We supply survey schools and building-restoration teams. They want a brass theodolite that can be read, checked and adjusted by hand, with no battery.

1. It measures horizontal angles all round, and vertical angles to at least 45° above and below level. Both must be readable to 1 minute of arc.
2. The surveyor must be able to add up the same horizontal angle on the instrument several times without reading in between.
3. Each motion can be held, then set finely by hand over at least 3° each way. A touch of 1 N on the eyepiece must not leave a held sighting shifted.
4. The telescope shows an upright image, magnifies at least 10 times and focuses from 2 m to the horizon.
5. One person can check and correct the line of sight and the level in the field.
6. It gives a magnetic bearing to within 5°. The compass must survive carriage over rough roads.
7. Some of our stands have a 5/8-11 UNC draw screw, others a sprung draw nut threaded M16 x 1. Both have a clear hole round the draw. The instrument must fit both and also stand on a flat table. The surveyor must be able to level it on any of them at slopes up to 4°.
8. To suit our case and a walking surveyor, it weighs no more than 4 kg. It is no higher than 320 mm with the telescope level, and the closed telescope with its cap on is no longer than 280 mm.
9. It works outdoors from -10 to 40 °C, in dust and dew.
10. We need about 100 a year. This is a premium instrument: accuracy and finish come before cost.
11. The maker is a small workshop of instrument makers. The volume won't pay for press tools or dies, and one fitter does all the hand fitting.

---

**What one minute means in metal**

One minute at a scale radius of 68 mm is 68 x 0.00029 = 0.020 mm. Nobody can cut or read lines that close, so I divide the horizontal circle to half degrees, 0.59 mm apart. A vernier with 30 spaces over 29 gives the minutes. A 60° cutter 0.04 mm deep makes lines 0.046 mm wide. A lens of 25 mm focus magnifies about 10 times, so the 0.020 mm step looks like 0.2 mm.

This sets the limb at 152 mm. A 200 mm limb would make the step easier to see, but the limb already weighs about 0.78 kg. Scaled up in plan it gains 0.57 kg, which takes a 3.5 kg instrument past 4 kg before the upper plate grows too. A 100 mm limb would cut the step to about 0.013 mm.

A circle 0.02 mm off centre is wrong by a minute, so the upper plate carries two verniers 180° apart and the surveyor takes their mean. They lie in one plane with the divided rim, 0.1 mm from it, so there is no parallax.

**Two centres, one inside the other**

Adding up an angle needs two full horizontal motions: one turns the limb with everything above it, the other turns the plate over the limb. Parallel spindles are simpler, but with an ordinary 0.05 mm of play over 51 mm they would rock 0.05/51 rad, or 3.4′. I use cones. The outer tapers from 18 to 15.5 mm over 51 mm, the inner from 12 to 10 mm over 36 mm. Each is ground, then lapped into its own socket. A 0.5 mm shim under the shoulder takes the weight and leaves 0.005 mm of oil. The shake is 0.3′ outside and 0.5′ inside. A shim 0.1 mm thinner takes up 0.005 mm of wear.

The outer centre is phosphor bronze between a brass column and a brass inner centre, so neither cone runs in its own metal. The two metals differ by about 2.5 millionths per degree. Over 30 °C on 18 mm that closes the film by 0.0014 mm, which it can spare.

**A telescope that lifts out**

To check the sight line alone, the surveyor must turn the telescope over. A transiting telescope does this on its axis, but to swing its 125 mm eye end over the compass the axis would have to stand 137 mm above the plate. I lay the telescope in two open wyes, 129 mm apart, with the axis only 90.5 mm up. It rolls on 23 mm bronze collars to test the cross hairs, and reverses end for end to test the level. Hinged clips with rubber cushions hold it, each locked by a steel pin. Four screws shift the hairs, and capstan nuts raise the level's ends.

One A-frame, cut from 6 mm plate, stands across the plate. Two frames would support the axis at both ends, but their bores would have to be reamed and fitted in line. With one frame the axis overhangs, so a disc spring pulls the bar's face against the bearing with 140 N. At the bearing's 15 mm edge that resists 2,100 N mm. The tilting assembly, about 1 kg acting 5 mm out, asks 50 N mm. The frame's legs stop the bar at 55° each way.

The objective is a bought 25 mm achromat of 150 mm focus. An upright image needs an erecting pair behind the usual eyepiece pair, so the eyepiece takes four lenses and much of the length. Rack and pinion move the objective 18 mm. Far marks are sharp at 3 mm, which leaves 15 mm: 150²/15 + 150 = 1,650 mm to the nearest mark.

**Holding and creeping**

Each motion has a clamp and an M3 x 0.5 tangent screw that draws its nut both ways. One turn gives 0.61° below, 0.48° above and 0.38° on the arc. At the coarsest, a minute is 10° of the knob.

A 1 N push at the eyepiece makes 128 N mm. On the lower screw, 47 mm out, that is 2.7 N, against 80 N from the disc spring that takes out end play. Nylon-tipped set screws take up the thread. The swivels should hold about 12 N, an estimate still to be tested.

The upper and vertical clamps grip rims, where the lever is long. With 100 N mm on the upper clamp screw, the pull is 100/(0.2 x 3) = 167 N. The rim's share is 73 N, and with friction of 0.15 on two faces it holds 1,600 N mm.

**Feet and stand**

Three M6 x 0.75 screws stand on a 75 mm radius. One turn tilts the base 0.75/112.5 rad, or 23′, and the vial shows 1′ as 2 mm. The tribrach's nose is tapped 5/8-11. A spigot screws into it and offers M16 x 1 to the other stands.

**How the workshop makes it**

The tribrach is sand-cast. Turned from solid, it would start as a 6 kg disc, more than the whole instrument. Casting asks for draft, fillets and stock on the seats.

Other pieces are mostly free-cutting brass. Round ones are turned, with the faces that must run true cut in one chucking where it can reach them. Frame and arc are milled from plate, which asks for round inside corners. The telescope's body and draw tubes are drawn stock. Clamp and tangent screws, pinion and axis are phosphor bronze against brass. The needle's pivot is hardened, ground stainless steel.

I buy the optics, vial, jewel, shims, springs, O-rings, cushions, steady and hinge pins, hex nuts and small screws.

**Order of assembly**

Feet and spigot go into the tribrach. The column takes its collar, then the limb on its lapped cone, then the plate on the inner one, each with its shim and retainer, and the column is screwed down. The upper jaws, compass, frame feet and first magnifier follow.

The standard is built apart: head, vernier, bar with axis and wyes, then the arc, the vertical clamp and its tangent screw. It is screwed to its feet, and only then do the upper tangent screw and second magnifier go on. The finished telescope is then laid in, and the clips are pinned over it.

**Check against the brief**

1. Horizontal range: met, 360° on both motions. Vertical range: met, 55° each way for the 45° asked. Reading to 1′: met on the limb by its divisions and magnifiers. Not yet met on the arc, which has one vernier and no magnifier; 0.02 mm off centre there costs about 1′. The axis has 0.05 mm of play, which could cost 0.05/65 rad, or 2.6′. Its journal must be fitted closer and the vernier given a magnifier; neither is in the model yet.
2. Adding up angles: met by the two centres.
3. Fine setting: met; the least is 3.3° against 3°, where a nut stops the vertical jaws short of the compass. The lower and upper screws have no stop at their outer end and can be turned right out. The 1 N touch: met by calculation for thrust and upper clamp; swivels and the other clamps are to be tested.
4. Upright image: met. Focus: met, 1.65 m where 2 m would do. Magnification: about 11 times by estimate, to be tested.
5. Field adjustment: met; the level must come off to reach the lowest hair screw, and is then reset.
6. Bearing: the dial has 5° lines, so half a space is 2.5°. The pull of the few steel pieces is to be tested. For carriage a lifter raises the needle off its point and against the glass; rough roads are to be tested.
7. Both stand threads: met. Levelling 4°: met on either stand, and on a table with the spigot out or in. With it in, it sits 1 mm above the table, so the base can hardly sink and has to be raised. At 4° the base rises 75 x tan 4° = 5.2 mm over the lowest foot, and the screw heads stand 5.5 mm above their bosses to allow it. At 2.5 mm one screw would give 1.3° and all three about 2.4° in the worst direction. The spigot's edge dips 8 x tan 4° = 0.6 mm, within its 1 mm.
8. Mass: met, 3.5 of 4 kg. Height: met, 292 of 320 mm with the base at its highest. Telescope: met, 251.5 of 280 mm with its cap.
9. Weather: to be tested. Only the vial is sealed; close fits, grease and the cap keep dust out.
10. Cost: not costed.
11. Workshop: met as to tooling; no press tools or dies. The price is hand work: the cones are fitted as pairs and don't interchange. Whether one fitter can keep up with 100 a year isn't shown; the fitting hours per instrument have to be worked out before release.

design.py (build123d, millimetres) builds the pieces and their assembly, and ends with product, the parts list, where each made piece names the folder of its shop programs. Its other words: bodies: what moves as one, the first standing still; joins: how the copies of a body hold; joints: a tree, each at 0 in the pose drawn; stops: copies that meet at the end of a range; loops: pins that close a linkage; couples: gears, screws, belts and cables; followers: pushed along until they touch; order: each copy with the way it comes from, and how far; show: about six seconds of the product at work; beside: lies by the product; yearly: how many are made in a year; spec: the ratings, loads, sizes and flows of such a product. Part 1 of 3:

FILE: design.py
"""Brass wye theodolite with a vertical semicircle."""
from math import acos, atan2, cos, degrees, hypot, radians, sin, sqrt, tan

from build123d import *


PLAY = 0.05  # running fits, on the diameter
END_PLAY = 0.15  # under the nuts and washers that retain what turns
SEAM = 0.1  # soldered seats, on the diameter
PITCH = {1.6: 0.35, 2: 0.4, 2.5: 0.45, 3: 0.5, 4: 0.7}
CLEAR = {1.6: 1.8, 2: 2.2, 2.5: 2.7, 3: 3.2, 4: 4.3}
SUNK_HEAD = {1.6: 3, 2.5: 4.7, 3: 5.6}  # ISO 2009
PAN_HEAD = {2: (4, 1.3), 2.5: (5, 1.5)}  # ISO 1580
CORD, DRAG_GAP = 1.5, 1.2  # greased O-rings that give drag: free, squeezed
NIP = 0.5  # left open at the shoulder of a cap that clamps glass
PRESS = 0.02  # pressed seats, on the diameter
BLIND = 6  # depth of blind M2.5 threads
FINE = 0.5  # pitch of the fine threads
STEADY_D, STEADY_L = 2, 8  # steady pins

# Tribrach, from its parting plane
PARTING_Z, DRAFT = 31, 1.5
ARM_ANGLES = (90, 210, 330)
HUB_R, HUB_LOW, ARM_W, ARM_TOP, ARM_LOW = 17.5, -9.5, 8, 6, -6.5
FOOT_R, FOOT_BOSS_D, FOOT_BOSS_H = 75, 11.5, 9
PINCH_R, PINCH_SEAT, PINCH_SEAT_D, SLIT = 83.5, 3.5, 6, 0.8
NOSE_D, NOSE_LOW = 22, -19.5
WELL_D, WELL_DEPTH = 26, 11  # room for the centres' retainers
SPIDER_T, SPIDER_R, SPIDER_ROUND = 6, 38, 5
CAPSTAN_R, CAPSTAN_L, CAPSTAN_DEPTH, CAPSTAN_D, CAPSTAN_H, TOMMY_D = 28.5, 12, 7.5, 8, 4, 2
FOOT_D, FOOT_PITCH, FOOT_POINT, FOOT_SHOULDER, FOOT_L, FOOT_SEAT_D, FOOT_HEAD_D = 6, 0.75, 4.5, 45.5, 53.5, 4.5, 34
STAND_D, STAND_PITCH = 15.875, 2.309  # in the nose: 5/8-11 UNC female, for the draw screw of a surveying stand (ISO 12858-2)
# The spigot screws in there, for a stand with a sprung M16 x 1 draw nut; with either stand the draw is left slack or sprung while the feet level
SPIGOT_D, SPIGOT_PITCH, SPIGOT_L, SPIGOT_STUD_L, SPIGOT_FLANGE_D, SPIGOT_SLOT = 16, 1, 10.5, 13, 18, (10, 2, 2)

# Column and centres
# Each cone is lapped into its socket; then the shim under its shoulder is chosen so that it runs on a film of oil. A shim 0.1 thinner takes up 0.005 of wear
FILM, SHIM_T, OUTER_SHIM, INNER_SHIM = 0.005, 0.5, (18, 25), (17, 24)
COLUMN_Z, COLUMN_L, COLUMN_SEAT_D = PARTING_Z + ARM_TOP, 51, 24
COLLAR_H, COLLAR_R = 16, 15
OUTER_CONE, INNER_CONE, INNER_CONE_L = (15.5, 18), (10, 12), 36
CENTRE_THREAD, CENTRE_TAIL = 14, 7.5
OUTER_FLANGE_D, OUTER_FLANGE_T, OUTER_SCREW_R, LIMB_BORE = 40, 4.5, 16.5, 24
INNER_FLANGE_D, INNER_FLANGE_T, INNER_SCREW_R, PLATE_BORE = 30, 2.5, 10.5, 13
WASHER_D, WASHER_T, WASHER_SCREW_DEPTH = 20, 2.5, 9

# Limb and upper plate, from the floor inside the limb's rim
LIMB_Z, LIMB_R, LIMB_T, LIMB_HUB_R, LIMB_HUB_T = 104.5, 76, 4, 58, 6
RIM_H, SCALE_GAP = 1, 0.1  # the divided rim and the verniers' ledges lie in one plane, so far apart
GROOVE_R, GROOVE_W, GROOVE_DEPTH = 71.5, 4, 1.5  # guides the lower jaw
PLATE_R, PLATE_GAP, PLATE_TOP, DISC_R, DISC_TOP = 68, 0.25, 3.5, 39.5, 5.5
NOTCH_R, NOTCH_ANGLES = 56.5, (264, 303)
LEDGE_R, LEDGE_ANGLE, LEDGE_SPAN = 64, 39, 19  # each vernier lies on one radius with its magnifier's post
DIVISION, VERNIER_STEPS, TICK_DEPTH, TICK_ANGLE = 0.5, 30, 0.04, 60  # lines under 0.05 wide, read to one minute
TICKS = (2, 3, 4.5)  # half degree, degree, five degrees

# Clamps and tangent screws
POST_H, POST_BALL, POST_FLAT, POST_NECK, POST_FOOT_D, POST_FOOT_H = 9.5, 4, 2.6, 4.2, 7.5, 2
NUT_H, NUT_BALL, NUT_BOSS_D, NUT_BOSS_H = 7.5, 3.5, 5.2, 6  # a nylon-tipped screw in the boss pinches the play out of the thread
# A disc spring draws each post and nut on to its shoulder, through a seat so thick, and each tangent screw against its post
SWIVEL_D, SWIVEL_WELL_D, POST_SEAT, NUT_SEAT, TAKE_UP_H = 4, 6.1, 1.4, 3, 0.38  # the springs are 0.45 high when free, and give 80 N
KNOB_D, KNOB_AT, KNOB_T, KNOB_BOSS, KNOB_DIMPLE = 18, 14, 3, (7, 0.3), 1.2
TANGENT_TIP, JOURNAL_D, JOURNAL_L, SLEEVE_D, SLEEVE_L = 37, 3.5, 4, 4.5, 7
LOWER_ARM_R, LOWER_ARM_END, LOWER_ARM_W, LOWER_REACH, EAR_R, EAR_W, EAR_Z = 47, 51.5, 7.5, 26, 20.5, 10, 6.5
JAW_ANGLE, JAW_W, JAW_END, JAW_SCREW_R, JAW_NUT_R, JAW_T, JAW_GAP, HEEL = 290, 12, 88, 81.5, 62, 3, 0.4, 2
UPPER_POST = (60.5, 314)
ARC_JAW_ANGLE, ARC_JAW_W, ARC_JAW_END, ARC_JAW_ROUND, ARC_SCREW_R, ARC_NUT_R, ARC_JAW_T, FINGER_T = 17, 9, 80, 2, 70.2, 76.5, 5, 2
BRIDGE = 0.3  # the jaws stand clear of the divisions
STOP_FEED = 4.4  # a nut on the vertical screw's tip stops the jaws short of the compass
ROD_D, ROD_ANGLE, ROD_BALL_R, RING_R = 3, 12, 22.5, 13.5
SHORT_CLAMP, LONG_CLAMP = (9, 7), (19, 10.5)  # stem, thread
CLAMP_HEAD_D, CLAMP_HEAD_T, JAW_THREAD_DEPTH = 16, 3.4, 4.8

# Compass, from its underside
BOX_FLANGE_D, BOX_FLANGE_T, BOX_D, BOX_BORE, BOX_H, BOX_FLOOR, BOX_SCREW_R = 52, 2.5, 38.5, 34, 11.5, 2, 22.7
BEZEL_THREAD, BOX_SHOULDER, GLASS_D, GLASS_T, GLASS_Z = 37, 6, 36, 1.5, 9.2
DIAL_D, DIAL_Z, DIAL_DEPTH = 26, 5.8, 0.15  # a divided ring, level with the needle
PIVOT_D, PIVOT_L, JEWEL_D, JEWEL_T, VEE_DEPTH, NEEDLE_CAP_D, NEEDLE_CAP_TOP = 2, 7.6, 2, 1.2, 0.6, 3.2, 8.6
NEEDLE_L, NEEDLE_T, NEEDLE_TIPS = 25, 0.5, (0.6, 0.9)  # north, south: the broader south end balances the dip
LIFTER_D, LIFTER_HUB_D, LIFTER_TOP, LIFTER_Z, LIFTER_STEM_D, LIFTER_HEAD = 6.6, 3.2, 5, 3.7, 1.5, (6, 2.5)

# Standard and arc, from the transverse axis; y runs away from the viewer
AXIS_Z, TILT, TILT_MAX = 200.5, 14.5, 55
FRAME_Y, FRAME_T, LEG_ANGLE, LEG_INSET, LEG_W, TIE_R = -3.5, 6, 33.5, 0.5, 7.5, (68.5, 76)
SHOE_X, SHOE_W, SHOE_H, SHOE_BACK, PAD_T, PAD_L, PAD_SCREWS = 57.75, 10.5, 10.5, 9, 2.5, 32, (-12.7, -7, 12.7)
BRACKET_AT, BRACKET_L, BRACKET_LIP = 78, 16, 2.5
BAR_L, BAR_T, BAR_LOW, BAR_TOP, LOBE_R, LOBE_FILLET = 135, 10, 13.5, 27, 15.5, 9
ARC_R, ARC_T, CHORD_LOW, BAR_SCREWS = (57.5, 67.5), 4, 18.5, [(x, 22.5) for x in (-58.5, -22.5, 22.5, 58.5)]
ARC_PINS = [(x, 22.5) for x in (-40.5, 40.5)]  # centre the arc on the axis
HEAD_R, HEAD_T, HEAD_EAR, HEAD_BOSS_D, HEAD_BACK, LUG_R = 15, 3, 40, 20, 20, 21.5
EAR_SCREWS, EAR_PIN, EAR_WELL, FRAME_THREAD, FRAME_PIN = (22, 36), 29, (5.2, 1), 4.2, 3  # the head is screwed and pinned to each leg from behind
AXIS_D, AXIS_SEAT_D, AXIS_TAIL_D, SPRING_H = 12, 16, 8, 0.6  # journal and its spring, which is 0.9 high when free and gives 140 N
BOSS_D, BOSS_RECESS_D = 30, 11.5
VERNIER_ZERO, VERNIER_SPAN, VERNIER_R, VERNIER_LIP, REBATE = -30, 17, 65, 0.8, 1  # its lip lies in a rebate of the arc, flush with the divisions
VERNIER_SCREW_R, VERNIER_HOLE_D = 72, 3.2  # screwed on from behind; the wide holes let it be zeroed
WYE_T, WYE_FOOT_L, WYE_FOOT_T, WYE_TOE, WYE_KNEE = 6, 22.5, 5, 30, 44.5
WYE_SCREWS = (52, 64.5)  # from under the bar
KNUCKLE_Y, KNUCKLE_UP, KNUCKLE_R, TONGUE_T, CLIP_R, CLIP_BORE = 14.5, 1, 2.7, 2, 14.5, 23.4
CUSHION_D, CUSHION_T, CUSHION_SEAT = 4, 2, 13.2  # in each clip, squeezed on to the collar
PIN_D, EYE_PIN_D, PIN_TIP, PIN_EYE_AT, PIN_EYE_R = 2, 1.9, 56, 79.5, 4
PIN_POINT_D, PIN_POINT_L, CLIP_MOUTH_D = 1, 4, 3.2  # the pin's taper finds the clip's countersunk eye

# Telescope: z along the line of sight from the transverse axis, x up
SIGHT_H, TUBE_D, TUBE_BORE, TUBE_ENDS = 62.5, 21, 19, (-116, 102)
BEARING_D, BEARING_FLANGE_D, BEARING_START = 23, 25.5, 53
DRAW_BORE, DRAW_START, DRAW_SEAT, STROKE = 17, 12, 5, 18
CELL_D, CELL_ENDS, CELL_THREAD, LENS_D, LENS_Z, APERTURE = 29.5, (111, 124), 27, 25, 116, 23
MODULE, TEETH, PINION_Z, PINION_LOW, PINION_SHAFT, RACK_W, RACK_T = 0.3, 17, 45.5, 5, 3, 2.2, 3.2
SADDLE_L, SADDLE_R, SADDLE_SPAN, SADDLE_TOP, SADDLE_SCREW, SADDLE_SCREW_ANGLE = 14.8, 12.5, 96, 11.9, 5, 36
STEM_D, STEM_TOP, FOCUS_SEAT_D, FOCUS_TOP = 6.2, 19, 2.5, 23.5
DIAPHRAGM_Z, DIAPHRAGM_D, DIAPHRAGM_BORE, DIAPHRAGM_HOLE_D, HAIRS_Z, PINION_HOLE_D = -24, 17, 10, 3.5, -29.5, 6
QUARTERS = (0, 90, 180, 270)
EYE_CAP_Z, EYE_THREAD, EYE_LENS_D, EYE_LENS_Z, EYE_SPACERS, EYE_RING_Z = -123, 15, 12, -123.5, (13.6, 21.7, 35), -106
EYE_LENS_R, EYE_LENS_T, PUPIL_D, PUPIL_MOUTH = 10.34, 3.42, 6, 9  # stock lenses of 20 mm focus
LEVEL_DROP, LEVEL_D, LEVEL_BORE, LEVEL_L, VIAL_L = 20, 10, 8, 106.5, 70
WINDOW_L, WINDOW_SILL, WINDOW_R = 58, 3, 5
LEVEL_STUD_Z, PLUG_L, PLUG_FLAT, HANGER_DROP, LEVEL_STUD_L = 56.5, 6.5, 3, 13, 15  # a stud and two nuts at each end
CAPSTAN_NUT_D, CAPSTAN_NUT_H, NUT_TOMMY_D, NUT_TOMMY_DEPTH = 6, 3.5, 1.2, 0.8

READER_POST, READER_POST_H, READER_HEADING, READER_LEAN = (44.5, LEDGE_ANGLE), 12.5, -8, 16
READER_D, READER_LOW, READER_TOP, READER_LENS_D, READER_RING_D, WIRE_D, WIRE_BEND = 8, -14, 5.5, 6, 12, 2.5, 11
EYE_D, EYE_BORE, EYE_T, EYE_LUG, ARM_START, READER_BORE, READER_PUPIL_D = 7, 4, 4, 7.5, 3, 5, 4.5
SHADE_R, SHADE_W, SHADE_H, SHADE_BAR, SHADE_T, SHADE_BEND_R, SHADE_LEAN = 53.5, 28, 11, 2.5, 1.5, 3, 18
SHADE_TAB, SHADE_SCREWS = (6, 8), [(-5, -11), (-5, 11)]

CAP_AT, CAP_TURN, CAP_H, CAP_FLOOR, CAP_SLIT_W, CAP_SLIT_Z = (111.5, -31), 112, 13.5, 1.5, 1.5, 3
CAP_BORE, CAP_GRIP_D, CAP_GRIP_L, CAP_GRIP_SPAN = CELL_D + 0.1, CELL_D - 0.4, 4, 26  # a pad inside each lip of the slit springs out 0.15 on the cell

# Sizes that follow
ON, UNDER = (Align.CENTER, Align.CENTER, Align.MIN), (Align.CENTER, Align.CENTER, Align.MAX)
COLUMN_TOP, PLATE_Z = COLUMN_Z + COLUMN_L, LIMB_Z + PLATE_TOP
CENTRE_TOP, INNER_END = LIMB_Z + PLATE_GAP - SHIM_T - COLUMN_Z, -CENTRE_TAIL - END_PLAY
LOWER_BALL_Z = LIMB_Z - LIMB_HUB_T - POST_H
FRAME_BACK, BAR_BACK, ARC_BACK = FRAME_Y + FRAME_T, BAR_T / 2, BAR_T / 2 + ARC_T
ARC_BALL_Y, ROD_Y = ARC_BACK + ARC_JAW_T + NUT_H, ARC_BACK + ARC_JAW_T / 2
SHOE_Z = PLATE_Z + PAD_T + SHOE_H / 2 - AXIS_Z
WYE_X, KNUCKLE_Z = (BAR_L - WYE_T) / 2, SIGHT_H + KNUCKLE_UP
PINION_R, PINION_TIP, PINION_TOP = MODULE * TEETH / 2, MODULE * (TEETH + 2) / 2, TUBE_D / 2 + 0.2
FORK_Z = KNUCKLE_Z - KNUCKLE_R - 0.6
RACK_BACK = PINION_R - MODULE + RACK_W
RACK_ENDS = (PINION_Z - STROKE - PINION_TIP + 1, PINION_Z + PINION_TIP - 1)
ROD_ENDS = (ROD_BALL_R, ARC_R[0] + 5)
LEG_SEAT, SLEEVE_AT, NUT_FACE = ARC_BALL_Y - POST_H - FRAME_Y, POST_FLAT + TAKE_UP_H, sqrt(NUT_BALL**2 - 1.5**2)
VERNIER_ARC = DIVISION * (VERNIER_STEPS - 1)
VERNIER_ANGLE, VERNIER_BACK = VERNIER_ZERO + VERNIER_ARC / 2, BAR_BACK + VERNIER_LIP
NEEDLE_Z, JEWEL_Z, NEEDLE_LIFT = DIAL_Z - NEEDLE_T, PIVOT_L - VEE_DEPTH, GLASS_Z - NEEDLE_CAP_TOP
LIFTER_RUN = NEEDLE_Z - LIFTER_TOP + NEEDLE_LIFT


def polar(r, angle):
    return r * cos(radians(angle)), r * sin(radians(angle))


def hanging(r, angle, y=0):
    """A point at an angle from the plumb line under the transverse axis."""
    return Vector(r * sin(radians(angle)), y, -r * cos(radians(angle)))


def on_leg(side, along):
    """A place on the middle of the standard's left (-1) or right (1) leg."""
    return Rot(0, -side * LEG_ANGLE, 0) * Pos(side * (LEG_INSET + LEG_W / 2), 0, -along)


def front(y):
    """The upright plane at that depth, facing the viewer."""
    return Plane.XZ.offset(-y)


def rear(y):
    return Plane((0, y, 0), x_dir=(1, 0, 0), z_dir=(0, 1, 0))


def outline(*corners, plane=Plane.XY):
    """A face through corners (x, y) or (x, y, radius)."""
    with BuildSketch(plane) as sketch:
        Polygon(*[c[:2] for c in corners], align=None)
        for x, y, radius in (c for c in corners if len(c) == 3):
            fillet(sketch.vertices().sort_by_distance((x, y, 0))[0], radius)
    return sketch.sketch


def section(*corners):
    """The half section of a turned piece, through corners (diameter, z) or (diameter, z, radius)."""
    return outline(*[(d / 2, *rest) for d, *rest in corners], plane=Plane.XZ)


def sector(inner, outer, start, end):
    with BuildSketch() as sketch:
        with BuildLine():
            a, b = (CenterArc((0, 0), r, start, end - start) for r in (inner, outer))
            Line(a @ 0, b @ 0)
            Line(a @ 1, b @ 1)
        make_face()
    return sketch.sketch


def stud(d, shoulder, length, pitch=None):
    """Corners of a thread that hangs under a shoulder, from its tip up to its relief."""
    pitch = pitch or PITCH[d]
    root, tip, relief = d - 1.4 * pitch, shoulder - length, shoulder - max(1, 2 * pitch)
    return [(root, tip), (d, tip + 0.7 * pitch), (d, relief), (root, relief), (root, shoulder)]


def tapped_hole(d, depth):
    """A blind thread, with the tapping drill's hole under it."""
    Cylinder(d / 2, depth, align=UNDER, mode=Mode.SUBTRACT)
    Cylinder((d - PITCH[d]) / 2, depth + 1.5 * PITCH[d], align=UNDER, mode=Mode.SUBTRACT)


def sunk_hole(d, depth):
    CounterSinkHole(CLEAR[d] / 2, SUNK_HEAD[d] / 2, depth, 90)


def swivel_hole():
    """From the floor of the well that takes its spring and screw."""
    Hole(SWIVEL_D / 2)
    Cylinder(SWIVEL_WELL_D / 2, 10, align=ON, mode=Mode.SUBTRACT)


def scale_marks(start, count, step, r, way, lengths=TICKS):
    """Angle, inner and outer radius of each tick."""
    sizes = [lengths[2] if k % 10 == 0 else lengths[1] if k % 2 == 0 else lengths[0] for k in range(count)]
    return [(start + k * step, *sorted((r, r + way * size))) for k, size in enumerate(sizes)]


def vernier_marks(middle, r, way):
    return scale_marks(middle - VERNIER_ARC / 2, VERNIER_STEPS + 1, VERNIER_ARC / VERNIER_STEPS, r, way, (1.5, 1.5, 2.2))


def ticks(marks, plane, depth=TICK_DEPTH):
    """V-grooves in a plane."""
    grooves = []
    for angle, inner, outer in marks:
        ray = plane.location * Rot(0, 0, angle)
        vee = [(ray * Pos(inner, y * depth * tan(radians(TICK_ANGLE / 2)), z * depth)).position for y, z in ((-2, 1), (0, -1), (2, 1))]
        grooves.append(Solid.extrude(Face(Wire.make_polygon(vee)), ray.x_axis.direction * (outer - inner)))
    return Compound(grooves)


LIMB_MARKS = scale_marks(0, round(360 / DIVISION), DIVISION, PLATE_R - 0.3, 1)
PLATE_MARKS = [mark for side in (0, 180) for mark in vernier_marks(LEDGE_ANGLE + side, PLATE_R + 0.2, -1)]
ARC_MARKS = scale_marks(180, round(180 / DIVISION) + 1, DIVISION, VERNIER_R + 0.3, -1)
VERNIER_MARKS = vernier_marks(270 + VERNIER_ANGLE, VERNIER_R - 0.2, 1)
DIAL_MARKS = scale_marks(0, 72, 5, DIAL_D / 2 - 0.2, 1, (1.2, 2, 2))
PINCH_SCREWS = [Rot(0, 0, a) * Pos(PINCH_R, -PINCH_SEAT, 0) * Rot(90, 0, 0) for a in ARM_ANGLES]
LOWER_POST = (-LOWER_ARM_R, -LOWER_REACH)
OUTER_SCREWS = [polar(OUTER_SCREW_R, a) for a in ARM_ANGLES]
INNER_SCREWS = [polar(INNER_SCREW_R, a) for a in ARM_ANGLES]
BOX_SCREWS = [polar(BOX_SCREW_R, a + 180) for a in ARM_ANGLES]
CAPSTAN_SCREWS = [polar(CAPSTAN_R, a) for a in ARM_ANGLES]
SHOE_SCREWS = [(side * SHOE_X, y) for side in (-1, 1) for y in PAD_SCREWS]
VERNIER_SCREWS = [hanging(VERNIER_SCREW_R, VERNIER_ANGLE + a) for a in (-5, 5)]
READER_POSTS = [Rot(0, 0, side) * Pos(polar(*READER_POST)) * Rot(0, 0, READER_HEADING) for side in (0, 180)]
SHADES = [Rot(0, 0, LEDGE_ANGLE + side) * Pos(SHADE_R, 0) for side in (0, 180)]
BRACKET = on_leg(1, BRACKET_AT)
HEAD_SCREWS = [on_leg(side, along).position for side in (-1, 1) for along in EAR_SCREWS]
HEAD_PINS = [on_leg(side, EAR_PIN).position for side in (-1, 1)]
SADDLE_SCREWS = [Pos(side * SADDLE_SCREW, 0) * Rot(turn * SADDLE_SCREW_ANGLE, 0, 0) * Pos(0, 0, SADDLE_R) for side in (-1, 1) for turn in (-1, 1)]


# ---- Base

def tribrach_casting():
    with BuildPart() as casting:
        with BuildSketch() as plan:
            Circle(HUB_R)
            with PolarLocations(0, 3, ARM_ANGLES[0]):
                Rectangle(PINCH_R + 10, ARM_W, align=(Align.MIN, Align.CENTER))
            fillet([v for v in plan.vertices() if abs(hypot(v.X, v.Y) - HUB_R) < 0.01 and abs(v.Y) > 1], 3)
        extrude(amount=12, both=True, taper=DRAFT)
        revolve(section((0, HUB_LOW), (2 * HUB_R + 6, HUB_LOW), (2 * FOOT_R - 10, ARM_LOW), (2 * FOOT_R + 10, ARM_LOW), (2 * PINCH_R + 13, 0, 4),
                        (2 * FOOT_R + 10, ARM_TOP), (0, ARM_TOP)), mode=Mode.INTERSECT)
        with BuildSketch():
            with PolarLocations(FOOT_R, 3, ARM_ANGLES[0]):
                Circle(FOOT_BOSS_D / 2)
        extrude(amount=FOOT_BOSS_H, both=True, taper=DRAFT)
        revolve(section((0, NOSE_LOW), (NOSE_D - 0.5, NOSE_LOW, 2), (NOSE_D, HUB_LOW, 2), (NOSE_D + 6, HUB_LOW), (0, HUB_LOW + 1)))
    return casting.part

def make_tribrach():
    with BuildPart() as tribrach:
        add(tribrach_casting())
        with Locations((0, 0, ARM_TOP)):
            Hole(WELL_D / 2, WELL_DEPTH)
            Hole(STAND_D / 2)
            with Locations(*CAPSTAN_SCREWS):
                tapped_hole(4, CAPSTAN_DEPTH)
        with PolarLocations(FOOT_R, 3, ARM_ANGLES[0]):
            Hole(FOOT_D / 2)
            Box(20, SLIT, 3 * FOOT_BOSS_H, align=(Align.MIN, Align.CENTER, Align.CENTER), mode=Mode.SUBTRACT)
        with Locations(*PINCH_SCREWS):
            Hole(2.5 / 2, ARM_W)
            Hole(CLEAR[2.5] / 2, PINCH_SEAT)
            Cylinder(PINCH_SEAT_D / 2, 2, align=ON, mode=Mode.SUBTRACT)
    return tribrach.part

def make_foot_screw():
    with BuildPart() as screw:
        revolve(section((0, 0), (0.6, 0), (FOOT_D, FOOT_POINT), (FOOT_D, FOOT_SHOULDER - 0.5), (FOOT_D - 1, FOOT_SHOULDER), (FOOT_SEAT_D + PRESS, FOOT_SHOULDER),
                        (FOOT_SEAT_D + PRESS, FOOT_L - 0.6), (FOOT_SEAT_D - 0.3, FOOT_L), (0, FOOT_L)))  # the seat is knurled
    return screw.part


def beaded_rim(d, low, high):
    """Corners of a milled rim with two beads, from below."""
    middle = (low + high) / 2
    return [(d, low, 0.7), (d, middle - 0.4), (d - 0.8, middle - 0.4), (d - 0.8, middle + 0.4), (d, middle + 0.4), (d, high, 0.7)]


def make_foot_head():
    """Its rim is knurled, like those of all the milled heads."""
    top = FOOT_L - FOOT_SHOULDER
    with BuildPart() as head:
        revolve(section((FOOT_SEAT_D, 0), (9, 0), (9, top - 4.5, 1), *beaded_rim(FOOT_HEAD_D, top - 4.5, top), (FOOT_SEAT_D, top)))
    return head.part


def spigot_blank():
    root, relief = STAND_D - 1.4 * STAND_PITCH, 1.5 * STAND_PITCH
    with BuildPart() as spigot:
        revolve(section((0, -SPIGOT_L), *stud(SPIGOT_D, -1, SPIGOT_L - 1, SPIGOT_PITCH), (SPIGOT_FLANGE_D, -1), (SPIGOT_FLANGE_D, 0), (root, 0), (root, relief),
                        (STAND_D, relief), (STAND_D, SPIGOT_STUD_L - 0.7 * STAND_PITCH), (root, SPIGOT_STUD_L), (0, SPIGOT_STUD_L)))
    return spigot.part


def make_spigot():
    with BuildPart() as spigot:
        add(spigot_blank())
        with BuildSketch(Plane.XY.offset(-SPIGOT_L)):
            SlotOverall(*SPIGOT_SLOT[:2])  # for a screwdriver
        extrude(amount=SPIGOT_SLOT[2], mode=Mode.SUBTRACT)
    return spigot.part


def make_column_foot():
    with BuildPart() as foot:
        with BuildSketch() as plan:
            Circle(HUB_R)
            with PolarLocations(0, 3, ARM_ANGLES[0]):
                Rectangle(SPIDER_R, ARM_W, align=(Align.MIN, Align.CENTER))
            fillet([v for v in plan.vertices() if abs(hypot(v.X, v.Y) - HUB_R) < 0.01 and abs(v.Y) > 1], 3.5)
        extrude(amount=SPIDER_T)
        fillet([e for e in foot.edges().group_by(Axis.Z)[-1] if hypot(e.center().X, e.center().Y) > SPIDER_R - 0.1], SPIDER_ROUND)
        Hole(COLUMN_SEAT_D / 2)
        with Locations(*CAPSTAN_SCREWS):
            Hole(CLEAR[4] / 2)
    return foot.part


def make_capstan_screw():
    with BuildPart() as screw:
        revolve(section((0, -CAPSTAN_L), *stud(4, 0, CAPSTAN_L), (CAPSTAN_D, 0), (CAPSTAN_D, CAPSTAN_H, 0.5), (0, CAPSTAN_H)))
        with Locations((0, 0, CAPSTAN_H / 2)):
            Cylinder(TOMMY_D / 2, 10, rotation=(90, 0, 0), mode=Mode.SUBTRACT)
    return screw.part


def make_column(stock=0):
    shoulder = COLUMN_L - COLLAR_H - 0.1
    with BuildPart() as column:
        revolve(section((OUTER_CONE[0] - stock, 0), (COLUMN_SEAT_D - SEAM, 0), (COLUMN_SEAT_D - SEAM, SPIDER_T), (31.5, SPIDER_T), (31.5, SPIDER_T + 3, 1.5),
                        (26.5, SPIDER_T + 6, 5), (25.6, shoulder), (COLUMN_SEAT_D - PLAY, shoulder), (COLUMN_SEAT_D - PLAY, COLUMN_L), (OUTER_CONE[1] - stock, COLUMN_L)))
    return column.part


# ---- Centres and horizontal circle

def make_outer_centre(stock=0):
    seat, shoulder = LIMB_Z - LIMB_HUB_T - COLUMN_Z, COLUMN_L + SHIM_T
    low, high = (d - FILM + stock for d in OUTER_CONE)
    with BuildPart() as centre:
        revolve(section((INNER_CONE[0], -CENTRE_TAIL), *stud(CENTRE_THREAD, -END_PLAY, CENTRE_TAIL - END_PLAY, 1), (low, -END_PLAY), (low, 0), (high, COLUMN_L), (high, shoulder),
                        (OUTER_SHIM[1], shoulder), (OUTER_SHIM[1], seat - OUTER_FLANGE_T), (OUTER_FLANGE_D, seat - OUTER_FLANGE_T), (OUTER_FLANGE_D, seat),
                        (LIMB_BORE - 0.03, seat), (LIMB_BORE - 0.03, CENTRE_TOP), (INNER_CONE[1] - stock, CENTRE_TOP), (INNER_CONE[0], CENTRE_TOP - INNER_CONE_L)))
        with Locations(Plane((0, 0, seat - OUTER_FLANGE_T), x_dir=(-1, 0, 0), z_dir=(0, 0, -1))), Locations(*OUTER_SCREWS):
            sunk_hole(3, OUTER_FLANGE_T)
    return centre.part


def make_inner_centre(stock=0):
    """Only its cone bears; the tail runs clear."""
    end, top, tail, spigot = INNER_END, LIMB_Z + DISC_TOP - COLUMN_Z, INNER_CONE[0] - 0.5, PLATE_BORE - 0.03
    low, high = (d - FILM + stock for d in INNER_CONE)
    with BuildPart() as centre:
        revolve(section((0, end), (tail - 1, end), (tail, end + 0.5), (tail, CENTRE_TOP - INNER_CONE_L), (low, CENTRE_TOP - INNER_CONE_L), (high, CENTRE_TOP), (high, CENTRE_TOP + SHIM_T),
                        (spigot, CENTRE_TOP + SHIM_T), (spigot, top - INNER_FLANGE_T), (INNER_FLANGE_D, top - INNER_FLANGE_T), (INNER_FLANGE_D, top), (0, top)))
        with Locations((0, 0, top)), Locations(*INNER_SCREWS):
            sunk_hole(2.5, INNER_FLANGE_T)
        with Locations(Pos(0, 0, end) * Rot(180, 0, 0)):
            tapped_hole(3, WASHER_SCREW_DEPTH)
    return centre.part


def make_retaining_washer():
    with BuildPart() as washer:
        Cylinder(WASHER_D / 2, WASHER_T, align=ON)
        chamfer(washer.edges().sort_by(Axis.Z)[-1], 0.5)
        with Locations((0, 0, WASHER_T)):
            sunk_hole(3, WASHER_T)
    return washer.part


def limb_blank():
    with BuildPart() as limb:
        revolve(section((LIMB_BORE, -LIMB_HUB_T), (2 * LIMB_HUB_R, -LIMB_HUB_T), (2 * LIMB_HUB_R + 3, -LIMB_T), (2 * LIMB_R, -LIMB_T, 0.5),
                        (2 * LIMB_R, RIM_H, 0.5), (2 * (PLATE_R + SCALE_GAP), RIM_H), (2 * (PLATE_R + SCALE_GAP), 0), (LIMB_BORE, 0)))
    return limb.part


def make_limb():
    with BuildPart() as limb:
        add(limb_blank())
        with BuildSketch(Plane.XY.offset(-LIMB_T)):
            Circle(GROOVE_R + GROOVE_W / 2)
            Circle(GROOVE_R - GROOVE_W / 2, mode=Mode.SUBTRACT)
        extrude(amount=GROOVE_DEPTH, mode=Mode.SUBTRACT)
        with Locations(*OUTER_SCREWS):
            Hole(3 / 2)
        with Locations((*LOWER_POST, POST_SEAT - LIMB_HUB_T)):
            swivel_hole()
    return limb.part - ticks(LIMB_MARKS, Plane.XY.offset(RIM_H))


def plate_blank():
    with BuildPart() as plate:
        revolve(section((PLATE_BORE, PLATE_GAP), (2 * PLATE_R, PLATE_GAP), (2 * PLATE_R, PLATE_TOP, 0.8), (2 * DISC_R, PLATE_TOP), (2 * DISC_R, DISC_TOP, 0.8),
                        (INNER_FLANGE_D + 0.5, DISC_TOP), (INNER_FLANGE_D + 0.5, DISC_TOP - INNER_FLANGE_T), (PLATE_BORE, DISC_TOP - INNER_FLANGE_T)))
    return plate.part


PLATE_THREADS = {2: [tuple((place * Pos(spot)).position)[:2] for place in SHADES for spot in SHADE_SCREWS], 2.5: INNER_SCREWS + BOX_SCREWS + SHOE_SCREWS}
POST_SCREWS = [Pos(place.position.X, place.position.Y, PLATE_GAP) * Rot(180, 0, 0) for place in READER_POSTS]  # from under the plate


def rim_cut(r, start, end, corner):
    with BuildSketch() as cut:
        add(sector(r, PLATE_R + 5, start, end))
        fillet(cut.vertices(), corner)
    return cut.sketch


PLATE_NOTCH = rim_cut(NOTCH_R, *NOTCH_ANGLES, 3.5)
PLATE_LEDGES = [rim_cut(LEDGE_R, a - LEDGE_SPAN / 2, a + LEDGE_SPAN / 2, 2) for a in (LEDGE_ANGLE, LEDGE_ANGLE + 180)]


def make_upper_plate():
    with BuildPart() as plate:
        add(plate_blank())
        extrude(PLATE_NOTCH, amount=DISC_TOP, dir=(0, 0, 1), mode=Mode.SUBTRACT)
        with BuildSketch(Plane.XY.offset(RIM_H)):
            add(PLATE_LEDGES)
        extrude(amount=DISC_TOP, mode=Mode.SUBTRACT)
        for d, spots in PLATE_THREADS.items():
            with Locations(*spots):
                Hole(d / 2)
        with Locations(Pos(*polar(*UPPER_POST), PLATE_TOP - POST_SEAT) * Rot(180, 0, 0)):
            swivel_hole()
        with Locations(*POST_SCREWS):
            sunk_hole(2.5, PLATE_TOP)
    return plate.part - ticks(PLATE_MARKS, Plane.XY.offset(RIM_H))


# ---- Clamps and tangent sets

LOWER_ARM_TOP, JAW_TOP = LOWER_BALL_Z - NUT_H - (COLUMN_TOP - COLLAR_H - 0.1), PLATE_TOP + POST_H - NUT_H


def clamp_blank():
    top = LOWER_ARM_TOP
    with BuildPart() as clamp:
        with BuildSketch() as plan:
            Circle(COLLAR_R)
            Rectangle(LOWER_ARM_END, LOWER_ARM_W, align=(Align.MAX, Align.CENTER))
            Rectangle(EAR_R + EAR_Z + 1, EAR_W, align=(Align.MIN, Align.CENTER))
            fillet([v for v in plan.vertices() if abs(hypot(v.X, v.Y) - COLLAR_R) < 0.01 and abs(v.Y) > 1], 3.2)  # round inside corners
        extrude(amount=COLLAR_H)
        with BuildSketch(Plane.XZ):
            add(outline((0, 0), (-COLLAR_R - 1, 0), (-COLLAR_R - 11, 3.5, 20), (-LOWER_ARM_END, top - 4.5), (-LOWER_ARM_END, top), (0, top)))
            SlotCenterPoint((EAR_R / 2, EAR_Z), (EAR_R, EAR_Z), 2 * EAR_Z)
        extrude(amount=COLLAR_R + 1, both=True, mode=Mode.INTERSECT)
        Cylinder(COLLAR_R, COLLAR_H, align=ON)
        Hole(COLUMN_SEAT_D / 2)
    return clamp.part


def make_lower_clamp():
    with BuildPart() as clamp:
        add(clamp_blank())
        Box(2 * EAR_R, SLIT, 3 * COLLAR_H, align=(Align.MIN, Align.CENTER, Align.CENTER), mode=Mode.SUBTRACT)
        with Locations(Pos(-LOWER_ARM_R, 0, LOWER_ARM_TOP - NUT_SEAT) * Rot(180, 0, 0)):
            swivel_hole()
        with Locations(rear(EAR_W / 2)), Locations((EAR_R, -EAR_Z)):
            Hole(3 / 2)
            Hole(CLEAR[3] / 2, EAR_W / 2)
    return clamp.part


def make_upper_jaw():
    with BuildPart() as jaw:
        extrude(outline((JAW_NUT_R - 4.5, -JAW_W / 2, 5.5), (JAW_END, -JAW_W / 2), (JAW_END, JAW_W / 2), (JAW_NUT_R - 4.5, JAW_W / 2, 5.5)), amount=JAW_TOP)
        with Locations((JAW_NUT_R + 6, 0, RIM_H + PLATE_TOP)):
            Box(JAW_END, JAW_W, POST_H, align=(Align.MIN, Align.CENTER, Align.MIN), mode=Mode.SUBTRACT)
        with Locations((PLATE_R - 1.5, 0)):
            Box(JAW_END, JAW_W, RIM_H, align=(Align.MIN, Align.CENTER, Align.MIN), mode=Mode.SUBTRACT)
            Box(TICKS[2] + 2, JAW_W, RIM_H + BRIDGE, align=(Align.MIN, Align.CENTER, Align.MIN), mode=Mode.SUBTRACT)
        with Locations((JAW_END, 0, RIM_H)):
            Box(JAW_END - LIMB_R - 0.2, JAW_W, RIM_H + LIMB_T - JAW_GAP, align=(Align.MAX, Align.CENTER, Align.MAX))
        with Locations(Pos(JAW_NUT_R, 0, JAW_TOP - NUT_SEAT) * Rot(180, 0, 0)):
            swivel_hole()
        with Locations(Pos(JAW_SCREW_R, 0, JAW_GAP - LIMB_T) * Rot(180, 0, 0)):
            tapped_hole(3, JAW_THREAD_DEPTH)
    return jaw.part


def make_lower_jaw():
    with BuildPart() as jaw:
        with Locations((JAW_END, 0)):
            Box(JAW_END - GROOVE_R + GROOVE_W / 2 - 0.2, JAW_W, JAW_T, align=(Align.MAX, Align.CENTER, Align.MAX))
            Box(HEEL, JAW_W, JAW_GAP, align=(Align.MAX, Align.CENTER, Align.MIN))
        with Locations((GROOVE_R - 0.1, 0)):
            Box(GROOVE_W - 0.6, JAW_W, GROOVE_DEPTH - 0.3, align=ON)  # lip
        with Locations((JAW_SCREW_R, 0)):
            Hole(CLEAR[3] / 2)
    return jaw.part


def clamp_screw(stem, length):
    with BuildPart() as screw:
        revolve(section((0, -length), *stud(3, 0, length), (5, 0), (5, stem, 1.5), *beaded_rim(CLAMP_HEAD_D, stem, stem + CLAMP_HEAD_T), (0, stem + CLAMP_HEAD_T)))
    return screw.part


def make_short_clamp_screw():
    return clamp_screw(*SHORT_CLAMP)


def make_long_clamp_screw():
    return clamp_screw(*LONG_CLAMP)


def stem_end(shoulder, seat):
    """A swivel's stem ends short of its seat's far face, so that its screw bears on the spring alone."""
    return -shoulder - seat + 0.2


def ball_post(seat):
    end, stem, foot = stem_end(POST_H, seat), SWIVEL_D - 0.03, POST_FOOT_H - POST_H
    with BuildPart() as post:
        revolve(section((0, end), (stem, end), (stem, -POST_H), (POST_FOOT_D, -POST_H), (POST_FOOT_D, foot, 0.6), (POST_NECK, foot, 1), (POST_NECK, 0), (0, 0)))
        Sphere(POST_BALL)
        with Locations((POST_FLAT + 1, 0), (-POST_FLAT - 1, 0)):
            Box(2, 8, 8, mode=Mode.SUBTRACT)
        Cylinder(JOURNAL_D / 2, 10, rotation=(0, 90, 0), mode=Mode.SUBTRACT)
        with Locations(Pos(0, 0, end) * Rot(180, 0, 0)):
            tapped_hole(2.5, BLIND)
    return post.part


def make_ball_post():
    return ball_post(POST_SEAT)


def make_leg_post():
    """Its stem runs through bracket and leg to a screw in front."""
    return ball_post(LEG_SEAT)


def make_ball_nut():
    end, stem = stem_end(NUT_H, NUT_SEAT), SWIVEL_D - 0.03
    with BuildPart() as nut:
        revolve(section((0, end), (stem, end), (stem, -NUT_H), (6.5, -NUT_H), (6.5, 0.8 - NUT_H), (POST_NECK, 0.8 - NUT_H, 0.8), (POST_NECK, 0),
                        (NUT_BOSS_D, 0), (NUT_BOSS_D, NUT_BOSS_H, 0.5), (0, NUT_BOSS_H)))
        Sphere(NUT_BALL)
        Cylinder(3 / 2, 10, rotation=(0, 90, 0), mode=Mode.SUBTRACT)
        with Locations((0, 0, NUT_BOSS_H)):
            tapped_hole(3, NUT_BOSS_H - 3 / 2)
        with Locations(Pos(0, 0, end) * Rot(180, 0, 0)):
            tapped_hole(2.5, BLIND)
    return nut.part


def make_tangent_screw():
    """Its journal ends inside the post, so that the sleeve can be run up against the spring."""
    journal, face = POST_FLAT - JOURNAL_L, KNOB_AT + KNOB_T
    boss, top = KNOB_BOSS[0], face + KNOB_BOSS[1]
    with BuildPart() as screw:
        revolve(section((0, -TANGENT_TIP), *stud(3, journal, TANGENT_TIP + journal), (JOURNAL_D - PLAY, journal), (JOURNAL_D - PLAY, POST_FLAT), (SLEEVE_D, POST_FLAT), (SLEEVE_D, KNOB_AT, 1),
                        *beaded_rim(KNOB_D, KNOB_AT, face), (boss + 1, face), (boss, top), (KNOB_DIMPLE, top), (0, top - KNOB_DIMPLE / 2)))
    return screw.part


def sleeve(d, bore, length):
    with BuildPart() as tube:
        Cylinder(d / 2, length, align=ON)
        Hole(bore / 2)
    return tube.part


def make_tangent_sleeve():
    """Knurled; it is run up until the spring presses, and locked there."""
    return sleeve(SLEEVE_D, 3, SLEEVE_L)


# ---- Compass

def compass_blank():
    shoulder = BOX_SHOULDER
    with BuildPart() as box:
        revolve(section((PIVOT_D, 0), (BOX_FLANGE_D, 0), (BOX_FLANGE_D, BOX_FLANGE_T, 0.5), (BOX_D, BOX_FLANGE_T), (BOX_D, shoulder), (BEZEL_THREAD - 0.7, shoulder),
                        (BEZEL_THREAD - 0.7, shoulder + 1), (BEZEL_THREAD, shoulder + 1), (BEZEL_THREAD, GLASS_Z - 0.35), (BEZEL_THREAD - 0.7, GLASS_Z),
                        (BOX_BORE, GLASS_Z), (BOX_BORE, DIAL_Z), (DIAL_D, DIAL_Z), (DIAL_D, BOX_FLOOR), (PIVOT_D, BOX_FLOOR)))
    return box.part


def make_compass_box():
    with BuildPart() as box:
        add(compass_blank())
        with Locations((0, 0, BOX_FLANGE_T)), Locations(*BOX_SCREWS):
            sunk_hole(2.5, BOX_FLANGE_T)
        with Locations(Pos(0, 0, LIFTER_Z) * rear(0).location):
            Cylinder(2 / 2, BOX_D, align=ON, mode=Mode.SUBTRACT)
    return box.part - ticks(DIAL_MARKS, Plane.XY.offset(DIAL_Z), DIAL_DEPTH)


def make_bezel():
    low, lip = BOX_SHOULDER + NIP, GLASS_Z + GLASS_T
    with BuildPart() as bezel:
        revolve(section((BEZEL_THREAD, low), (BOX_D + 0.5, low), (BOX_D + 0.5, BOX_H, 0.6), (BOX_BORE, BOX_H), (BOX_BORE, lip),
                        (BEZEL_THREAD - FINE, lip), (BEZEL_THREAD - FINE, GLASS_Z + NIP), (BEZEL_THREAD, GLASS_Z + NIP)))
    return bezel.part


PIVOT_TAPER = [(1.2, LIFTER_TOP), (0.6, PIVOT_L - 0.5)]


def make_needle_pivot(stock=0):
    """Hardened and ground; its point is honed to a radius of 0.02."""
    seat = PIVOT_D + PRESS + stock
    with BuildPart() as pivot:
        revolve(section((0, 0), (PIVOT_D - 0.3, 0), (seat, 0.3), (seat, LIFTER_TOP), *[(d + stock, z) for d, z in PIVOT_TAPER], (0, PIVOT_L)))
    return pivot.part

def make_needle_cap():
    """Thin and hollow, so that the weight hangs 1.4 under the point."""
    d, bore, floor = NEEDLE_CAP_D - SEAM, JEWEL_D + PLAY, JEWEL_Z + JEWEL_T
    with BuildPart() as cap:
        revolve(section((0, floor), (bore, floor), (bore, NEEDLE_Z), (d, NEEDLE_Z), (d, DIAL_Z), (d + 0.9, DIAL_Z), (d + 0.9, DIAL_Z + 0.4), (d, DIAL_Z + 0.4),
                        (d, NEEDLE_CAP_TOP, 0.4), (0, NEEDLE_CAP_TOP)))
    return cap.part


def make_needle():
    north, south = (width / 2 for width in NEEDLE_TIPS)
    with BuildPart() as needle:
        with BuildSketch():
            Polygon((-NEEDLE_L / 2, -south), (0, -1.8), (NEEDLE_L / 2, -north), (NEEDLE_L / 2, north), (0, 1.8), (-NEEDLE_L / 2, south), align=None)
            Circle(NEEDLE_CAP_D / 2 + 1)
            Circle(NEEDLE_CAP_D / 2, mode=Mode.SUBTRACT)
        extrude(amount=NEEDLE_T)
    return needle.part


LIFTER_CONE, LIFTER_TIP_D = BOX_FLOOR + 1, 0.7

LIFTER_SCREW_L = BOX_FLANGE_D / 2 + LIFTER_RUN - (LIFTER_HUB_D / 2 + LIFTER_Z + LIFTER_TIP_D / 2 - LIFTER_CONE)
LIFTER_THREAD_L = (BOX_FLANGE_D - DIAL_D) / 2


def make_lifter():
    """Slides on the pivot; its screw wedges under the cone, and lifts the needle off the point and up to the glass."""
    bore = PIVOT_D + 0.1
    with BuildPart() as lifter:
        revolve(section((bore, BOX_FLOOR), (LIFTER_HUB_D, BOX_FLOOR), (LIFTER_HUB_D, LIFTER_CONE), (LIFTER_D, LIFTER_CONE + (LIFTER_D - LIFTER_HUB_D) / 2),
                        (LIFTER_D, LIFTER_TOP), (bore, LIFTER_TOP)))
    return lifter.part


def make_lifter_screw():
    """Its milled head meets the box's flange as the needle's cap meets the glass."""
    tip, (head, high) = -LIFTER_SCREW_L, LIFTER_HEAD
    with BuildPart() as screw:
        revolve(section((0, tip), (LIFTER_TIP_D, tip), (LIFTER_STEM_D, tip + (LIFTER_STEM_D - LIFTER_TIP_D) / 2), (LIFTER_STEM_D, -LIFTER_THREAD_L),
                        *stud(2, 0, LIFTER_THREAD_L)[1:], (head, 0), (head, high, 0.5), (0, high)))
    return screw.part


# ---- Standard, arc and wyes

def leg_strip(side, length):
    return Rot(0, 0, side * LEG_ANGLE) * Pos(side * (LEG_INSET + LEG_W / 2), -length / 2) * Rectangle(LEG_W, length, mode=Mode.PRIVATE)


def bar_outline():
    with BuildSketch() as sketch:
        with Locations((0, BAR_LOW)):
            Rectangle(BAR_L, BAR_TOP - BAR_LOW, align=(Align.CENTER, Align.MIN))
        Circle(LOBE_R)
        fillet([v for v in sketch.vertices() if abs(v.Y - BAR_LOW) < 0.01 and abs(v.X) < LOBE_R], LOBE_FILLET)
    return sketch.sketch


def make_a_frame():
    inner, outer, sole = SHOE_X - SHOE_W / 2, SHOE_X + SHOE_W / 2, SHOE_Z - SHOE_H / 2
    edge = lambda x, inset: (x, (inset / cos(radians(LEG_ANGLE)) - x) / tan(radians(LEG_ANGLE)))
    with BuildPart() as frame:
        with BuildSketch(front(FRAME_BACK)):
            add(outline(edge(2, LEG_INSET), (*edge(inner, LEG_INSET), 4), (inner, sole), (outer, sole), edge(outer, LEG_INSET + LEG_W), edge(2, LEG_INSET + LEG_W)))
            mirror(about=Plane.YZ)
            add(sector(*TIE_R, 270 - LEG_ANGLE - 2, 270 + LEG_ANGLE + 2))
            Circle(LOBE_R + 0.5, mode=Mode.SUBTRACT)
            with Locations(Rot(0, 0, TILT_MAX), Rot(0, 0, -TILT_MAX)):
                add(bar_outline(), mode=Mode.SUBTRACT)  # the legs' tops stop the bar
        extrude(amount=FRAME_T)
        with Locations(front(FRAME_Y)):
            with Locations((-SHOE_X, SHOE_Z), (SHOE_X, SHOE_Z)):
                sunk_hole(2.5, FRAME_T)
            with Locations((BRACKET.position.X, BRACKET.position.Z)):
                Hole(SWIVEL_D / 2)
        with Locations(*[Pos(spot) * rear(FRAME_BACK).location for spot in VERNIER_SCREWS + HEAD_SCREWS]):
            tapped_hole(2.5, FRAME_THREAD)
        with Locations(*[Pos(spot) * rear(FRAME_BACK).location for spot in HEAD_PINS]):
            Hole(STEADY_D / 2, FRAME_PIN + 0.5)
    return frame.part


def make_shoe():
    with BuildPart() as shoe:
        Box(SHOE_W, PAD_L, PAD_T, align=ON)
        with Locations((0, SHOE_BACK)):
            Box(SHOE_W, SHOE_BACK - FRAME_BACK, PAD_T + SHOE_H, align=(Align.CENTER, Align.MAX, Align.MIN))
        with Locations(*[(0, y, PAD_T) for y in PAD_SCREWS]):
            sunk_hole(2.5, PAD_T)
        with Locations(front(0)), Locations((0, PAD_T + SHOE_H / 2)):
            Hole(2.5 / 2)
    return shoe.part


def make_head():
    # The bearing behind the bar
    with BuildPart() as head:
        with BuildSketch(front(BAR_BACK + HEAD_T)) as plan:
            Circle(HEAD_R)
            add([leg_strip(side, HEAD_EAR) for side in (-1, 1)])
            add(outline((-10.5, -11), (0, -LUG_R - 6.5, 3), (10.5, -11)))
            fillet([v for v in plan.vertices() if HEAD_R - 0.1 < hypot(v.X, v.Y) < HEAD_R + 3 and v.Y < -1], 3.2)  # round inside corners
        extrude(amount=HEAD_T)
        with BuildSketch(front(BAR_BACK)):
            add([leg_strip(side, HEAD_EAR) for side in (-1, 1)])
            Circle(LOBE_R + 2.5, mode=Mode.SUBTRACT)
        extrude(amount=BAR_BACK - FRAME_BACK)
        with Locations(rear(BAR_BACK)):
            Cylinder(HEAD_BOSS_D / 2, HEAD_BACK - BAR_BACK, align=ON)
            Hole(AXIS_D / 2)
            with Locations((0, LUG_R)):
                Hole(2 / 2)
        with Locations(*[Pos(spot) * rear(BAR_BACK + HEAD_T).location for spot in HEAD_SCREWS]):
            CounterBoreHole(CLEAR[2.5] / 2, EAR_WELL[0] / 2, EAR_WELL[1])
        with Locations(*[Pos(spot) * rear(0).location for spot in HEAD_PINS]):
            Hole(STEADY_D / 2)
    return head.part


def make_axis():
    """Along z toward the viewer, from the middle of the bar."""
    face, end, seat = BAR_T / 2 + 4.5, -HEAD_BACK - SPRING_H, AXIS_SEAT_D + 2 * PRESS
    with BuildPart() as axis:
        revolve(section((0, end), (AXIS_TAIL_D, end), (AXIS_TAIL_D, 1 - HEAD_BACK), (AXIS_D - PLAY, 1 - HEAD_BACK), (AXIS_D - PLAY, 0.2 - BAR_BACK), (seat - 0.5, 0.2 - BAR_BACK),
                        (seat, 1 - BAR_BACK), (seat, BAR_T / 2), (BOSS_D, BAR_T / 2), (BOSS_D, face - 2.5, 1), (25.5, face), (14, face), (14, face + 0.6),
                        (BOSS_RECESS_D, face + 0.6), (BOSS_RECESS_D, 0), (0, 0)))
        with Locations(Pos(0, 0, end) * Rot(180, 0, 0)):
            tapped_hole(3, WASHER_SCREW_DEPTH)
    return axis.part


WYE_SPOTS = [side * x for side in (-1, 1) for x in WYE_SCREWS]


def make_stage_bar():
    with BuildPart() as bar:
        extrude(Plane.XZ * bar_outline(), amount=BAR_T / 2, both=True)
        with Locations(front(-BAR_T / 2)):
            Hole(AXIS_SEAT_D / 2)
            with Locations(*BAR_SCREWS):
                sunk_hole(3, BAR_T)
        with Locations(*[Pos(x, 0, z) * rear(BAR_BACK).location for x, z in ARC_PINS]):
            Hole(STEADY_D / 2, STEADY_L - ARC_T + 0.5)
        with Locations(*[Pos(x, 0, BAR_LOW) * Rot(180, 0, 0) for x in WYE_SPOTS]):
            sunk_hole(2.5, BAR_TOP - BAR_LOW)
    return bar.part


def arc_blank():
    with BuildPart() as arc:
        with BuildSketch(front(ARC_BACK)) as plan:
            Circle(ARC_R[1])
            with Locations((0, BAR_TOP - 0.5)):
                Rectangle(BAR_L, BAR_L, align=(Align.CENTER, Align.MIN), mode=Mode.SUBTRACT)
            with BuildSketch(mode=Mode.SUBTRACT) as window:
                Circle(ARC_R[0])
                with Locations((0, CHORD_LOW)):
                    Rectangle(BAR_L, BAR_L, align=(Align.CENTER, Align.MIN), mode=Mode.SUBTRACT)
                fillet([v for v in window.vertices() if v.Y > 1], 3.5)
        extrude(amount=ARC_T)
        with BuildSketch(rear(BAR_BACK)):
            Circle(ARC_R[1] + 1)
            Circle(VERNIER_R, mode=Mode.SUBTRACT)
        extrude(amount=REBATE, mode=Mode.SUBTRACT)
        with Locations(front(BAR_BACK)):
            with Locations(*BAR_SCREWS):
                Hole(3 / 2)
            with Locations(*ARC_PINS):
                Hole(STEADY_D / 2)
    return arc.part


def make_semicircle():
    return arc_blank() - ticks(ARC_MARKS, front(BAR_BACK))


def vernier_blank():
    ends, step = (270 + VERNIER_ANGLE - VERNIER_SPAN / 2, 270 + VERNIER_ANGLE + VERNIER_SPAN / 2), TIE_R[0] + 0.5
    with BuildPart() as vernier:
        extrude(front(VERNIER_BACK) * sector(step, TIE_R[1] - 0.5, *ends), amount=VERNIER_BACK - FRAME_BACK, dir=(0, -1, 0))
        extrude(front(VERNIER_BACK) * sector(VERNIER_R + SCALE_GAP, step, *ends), amount=VERNIER_LIP, dir=(0, -1, 0))
        with Locations(*[Pos(spot) * rear(VERNIER_BACK).location for spot in VERNIER_SCREWS]):
            Hole(VERNIER_HOLE_D / 2)
    return vernier.part


def make_vernier():
    return vernier_blank() - ticks(VERNIER_MARKS, front(BAR_BACK))


def make_tangent_bracket():
    back = ARC_BALL_Y - POST_H
    with BuildPart() as bracket:
        extrude(outline((-LEG_W / 2, back), (-LEG_W / 2, FRAME_BACK), (LEG_W / 2, FRAME_BACK), (LEG_W / 2, 0), (LEG_W / 2 + BRACKET_LIP, 0), (LEG_W / 2 + BRACKET_LIP, back)),
                amount=BRACKET_L / 2, both=True)
        with Locations(rear(back)):
            Hole(SWIVEL_D / 2 + PLAY)
    return bracket.part


def make_front_jaw():
    """Hangs plumb under the axis. It grips in the arc's rebate, and its finger stands clear of the divisions."""
    face, pad, clear = BAR_BACK - FINGER_T, BAR_BACK + REBATE, BAR_BACK - BRIDGE
    with BuildPart() as jaw:
        extrude(outline((face, -ARC_R[0]), (face, -ARC_JAW_END), (ARC_BACK, -ARC_JAW_END), (ARC_BACK, HEEL - ARC_JAW_END), (ARC_BACK - JAW_GAP, HEEL - ARC_JAW_END),
                        (ARC_BACK - JAW_GAP, -ARC_R[1] - 0.2), (pad, -ARC_R[1] - 0.2), (pad, -VERNIER_R - BRIDGE), (clear, -VERNIER_R - BRIDGE), (clear, -ARC_R[0]), plane=Plane.YZ),
                amount=ARC_JAW_W / 2, both=True)
        half = ARC_JAW_W / 2
        extrude(outline((half, 0), (-half, 0), (-half, -ARC_JAW_END, ARC_JAW_ROUND), (half, -ARC_JAW_END, ARC_JAW_ROUND), plane=Plane.XZ), amount=ARC_BACK, both=True, mode=Mode.INTERSECT)
        with Locations(front(0)), Locations((0, -ARC_SCREW_R)):
            Hole(3 / 2)
    return jaw.part
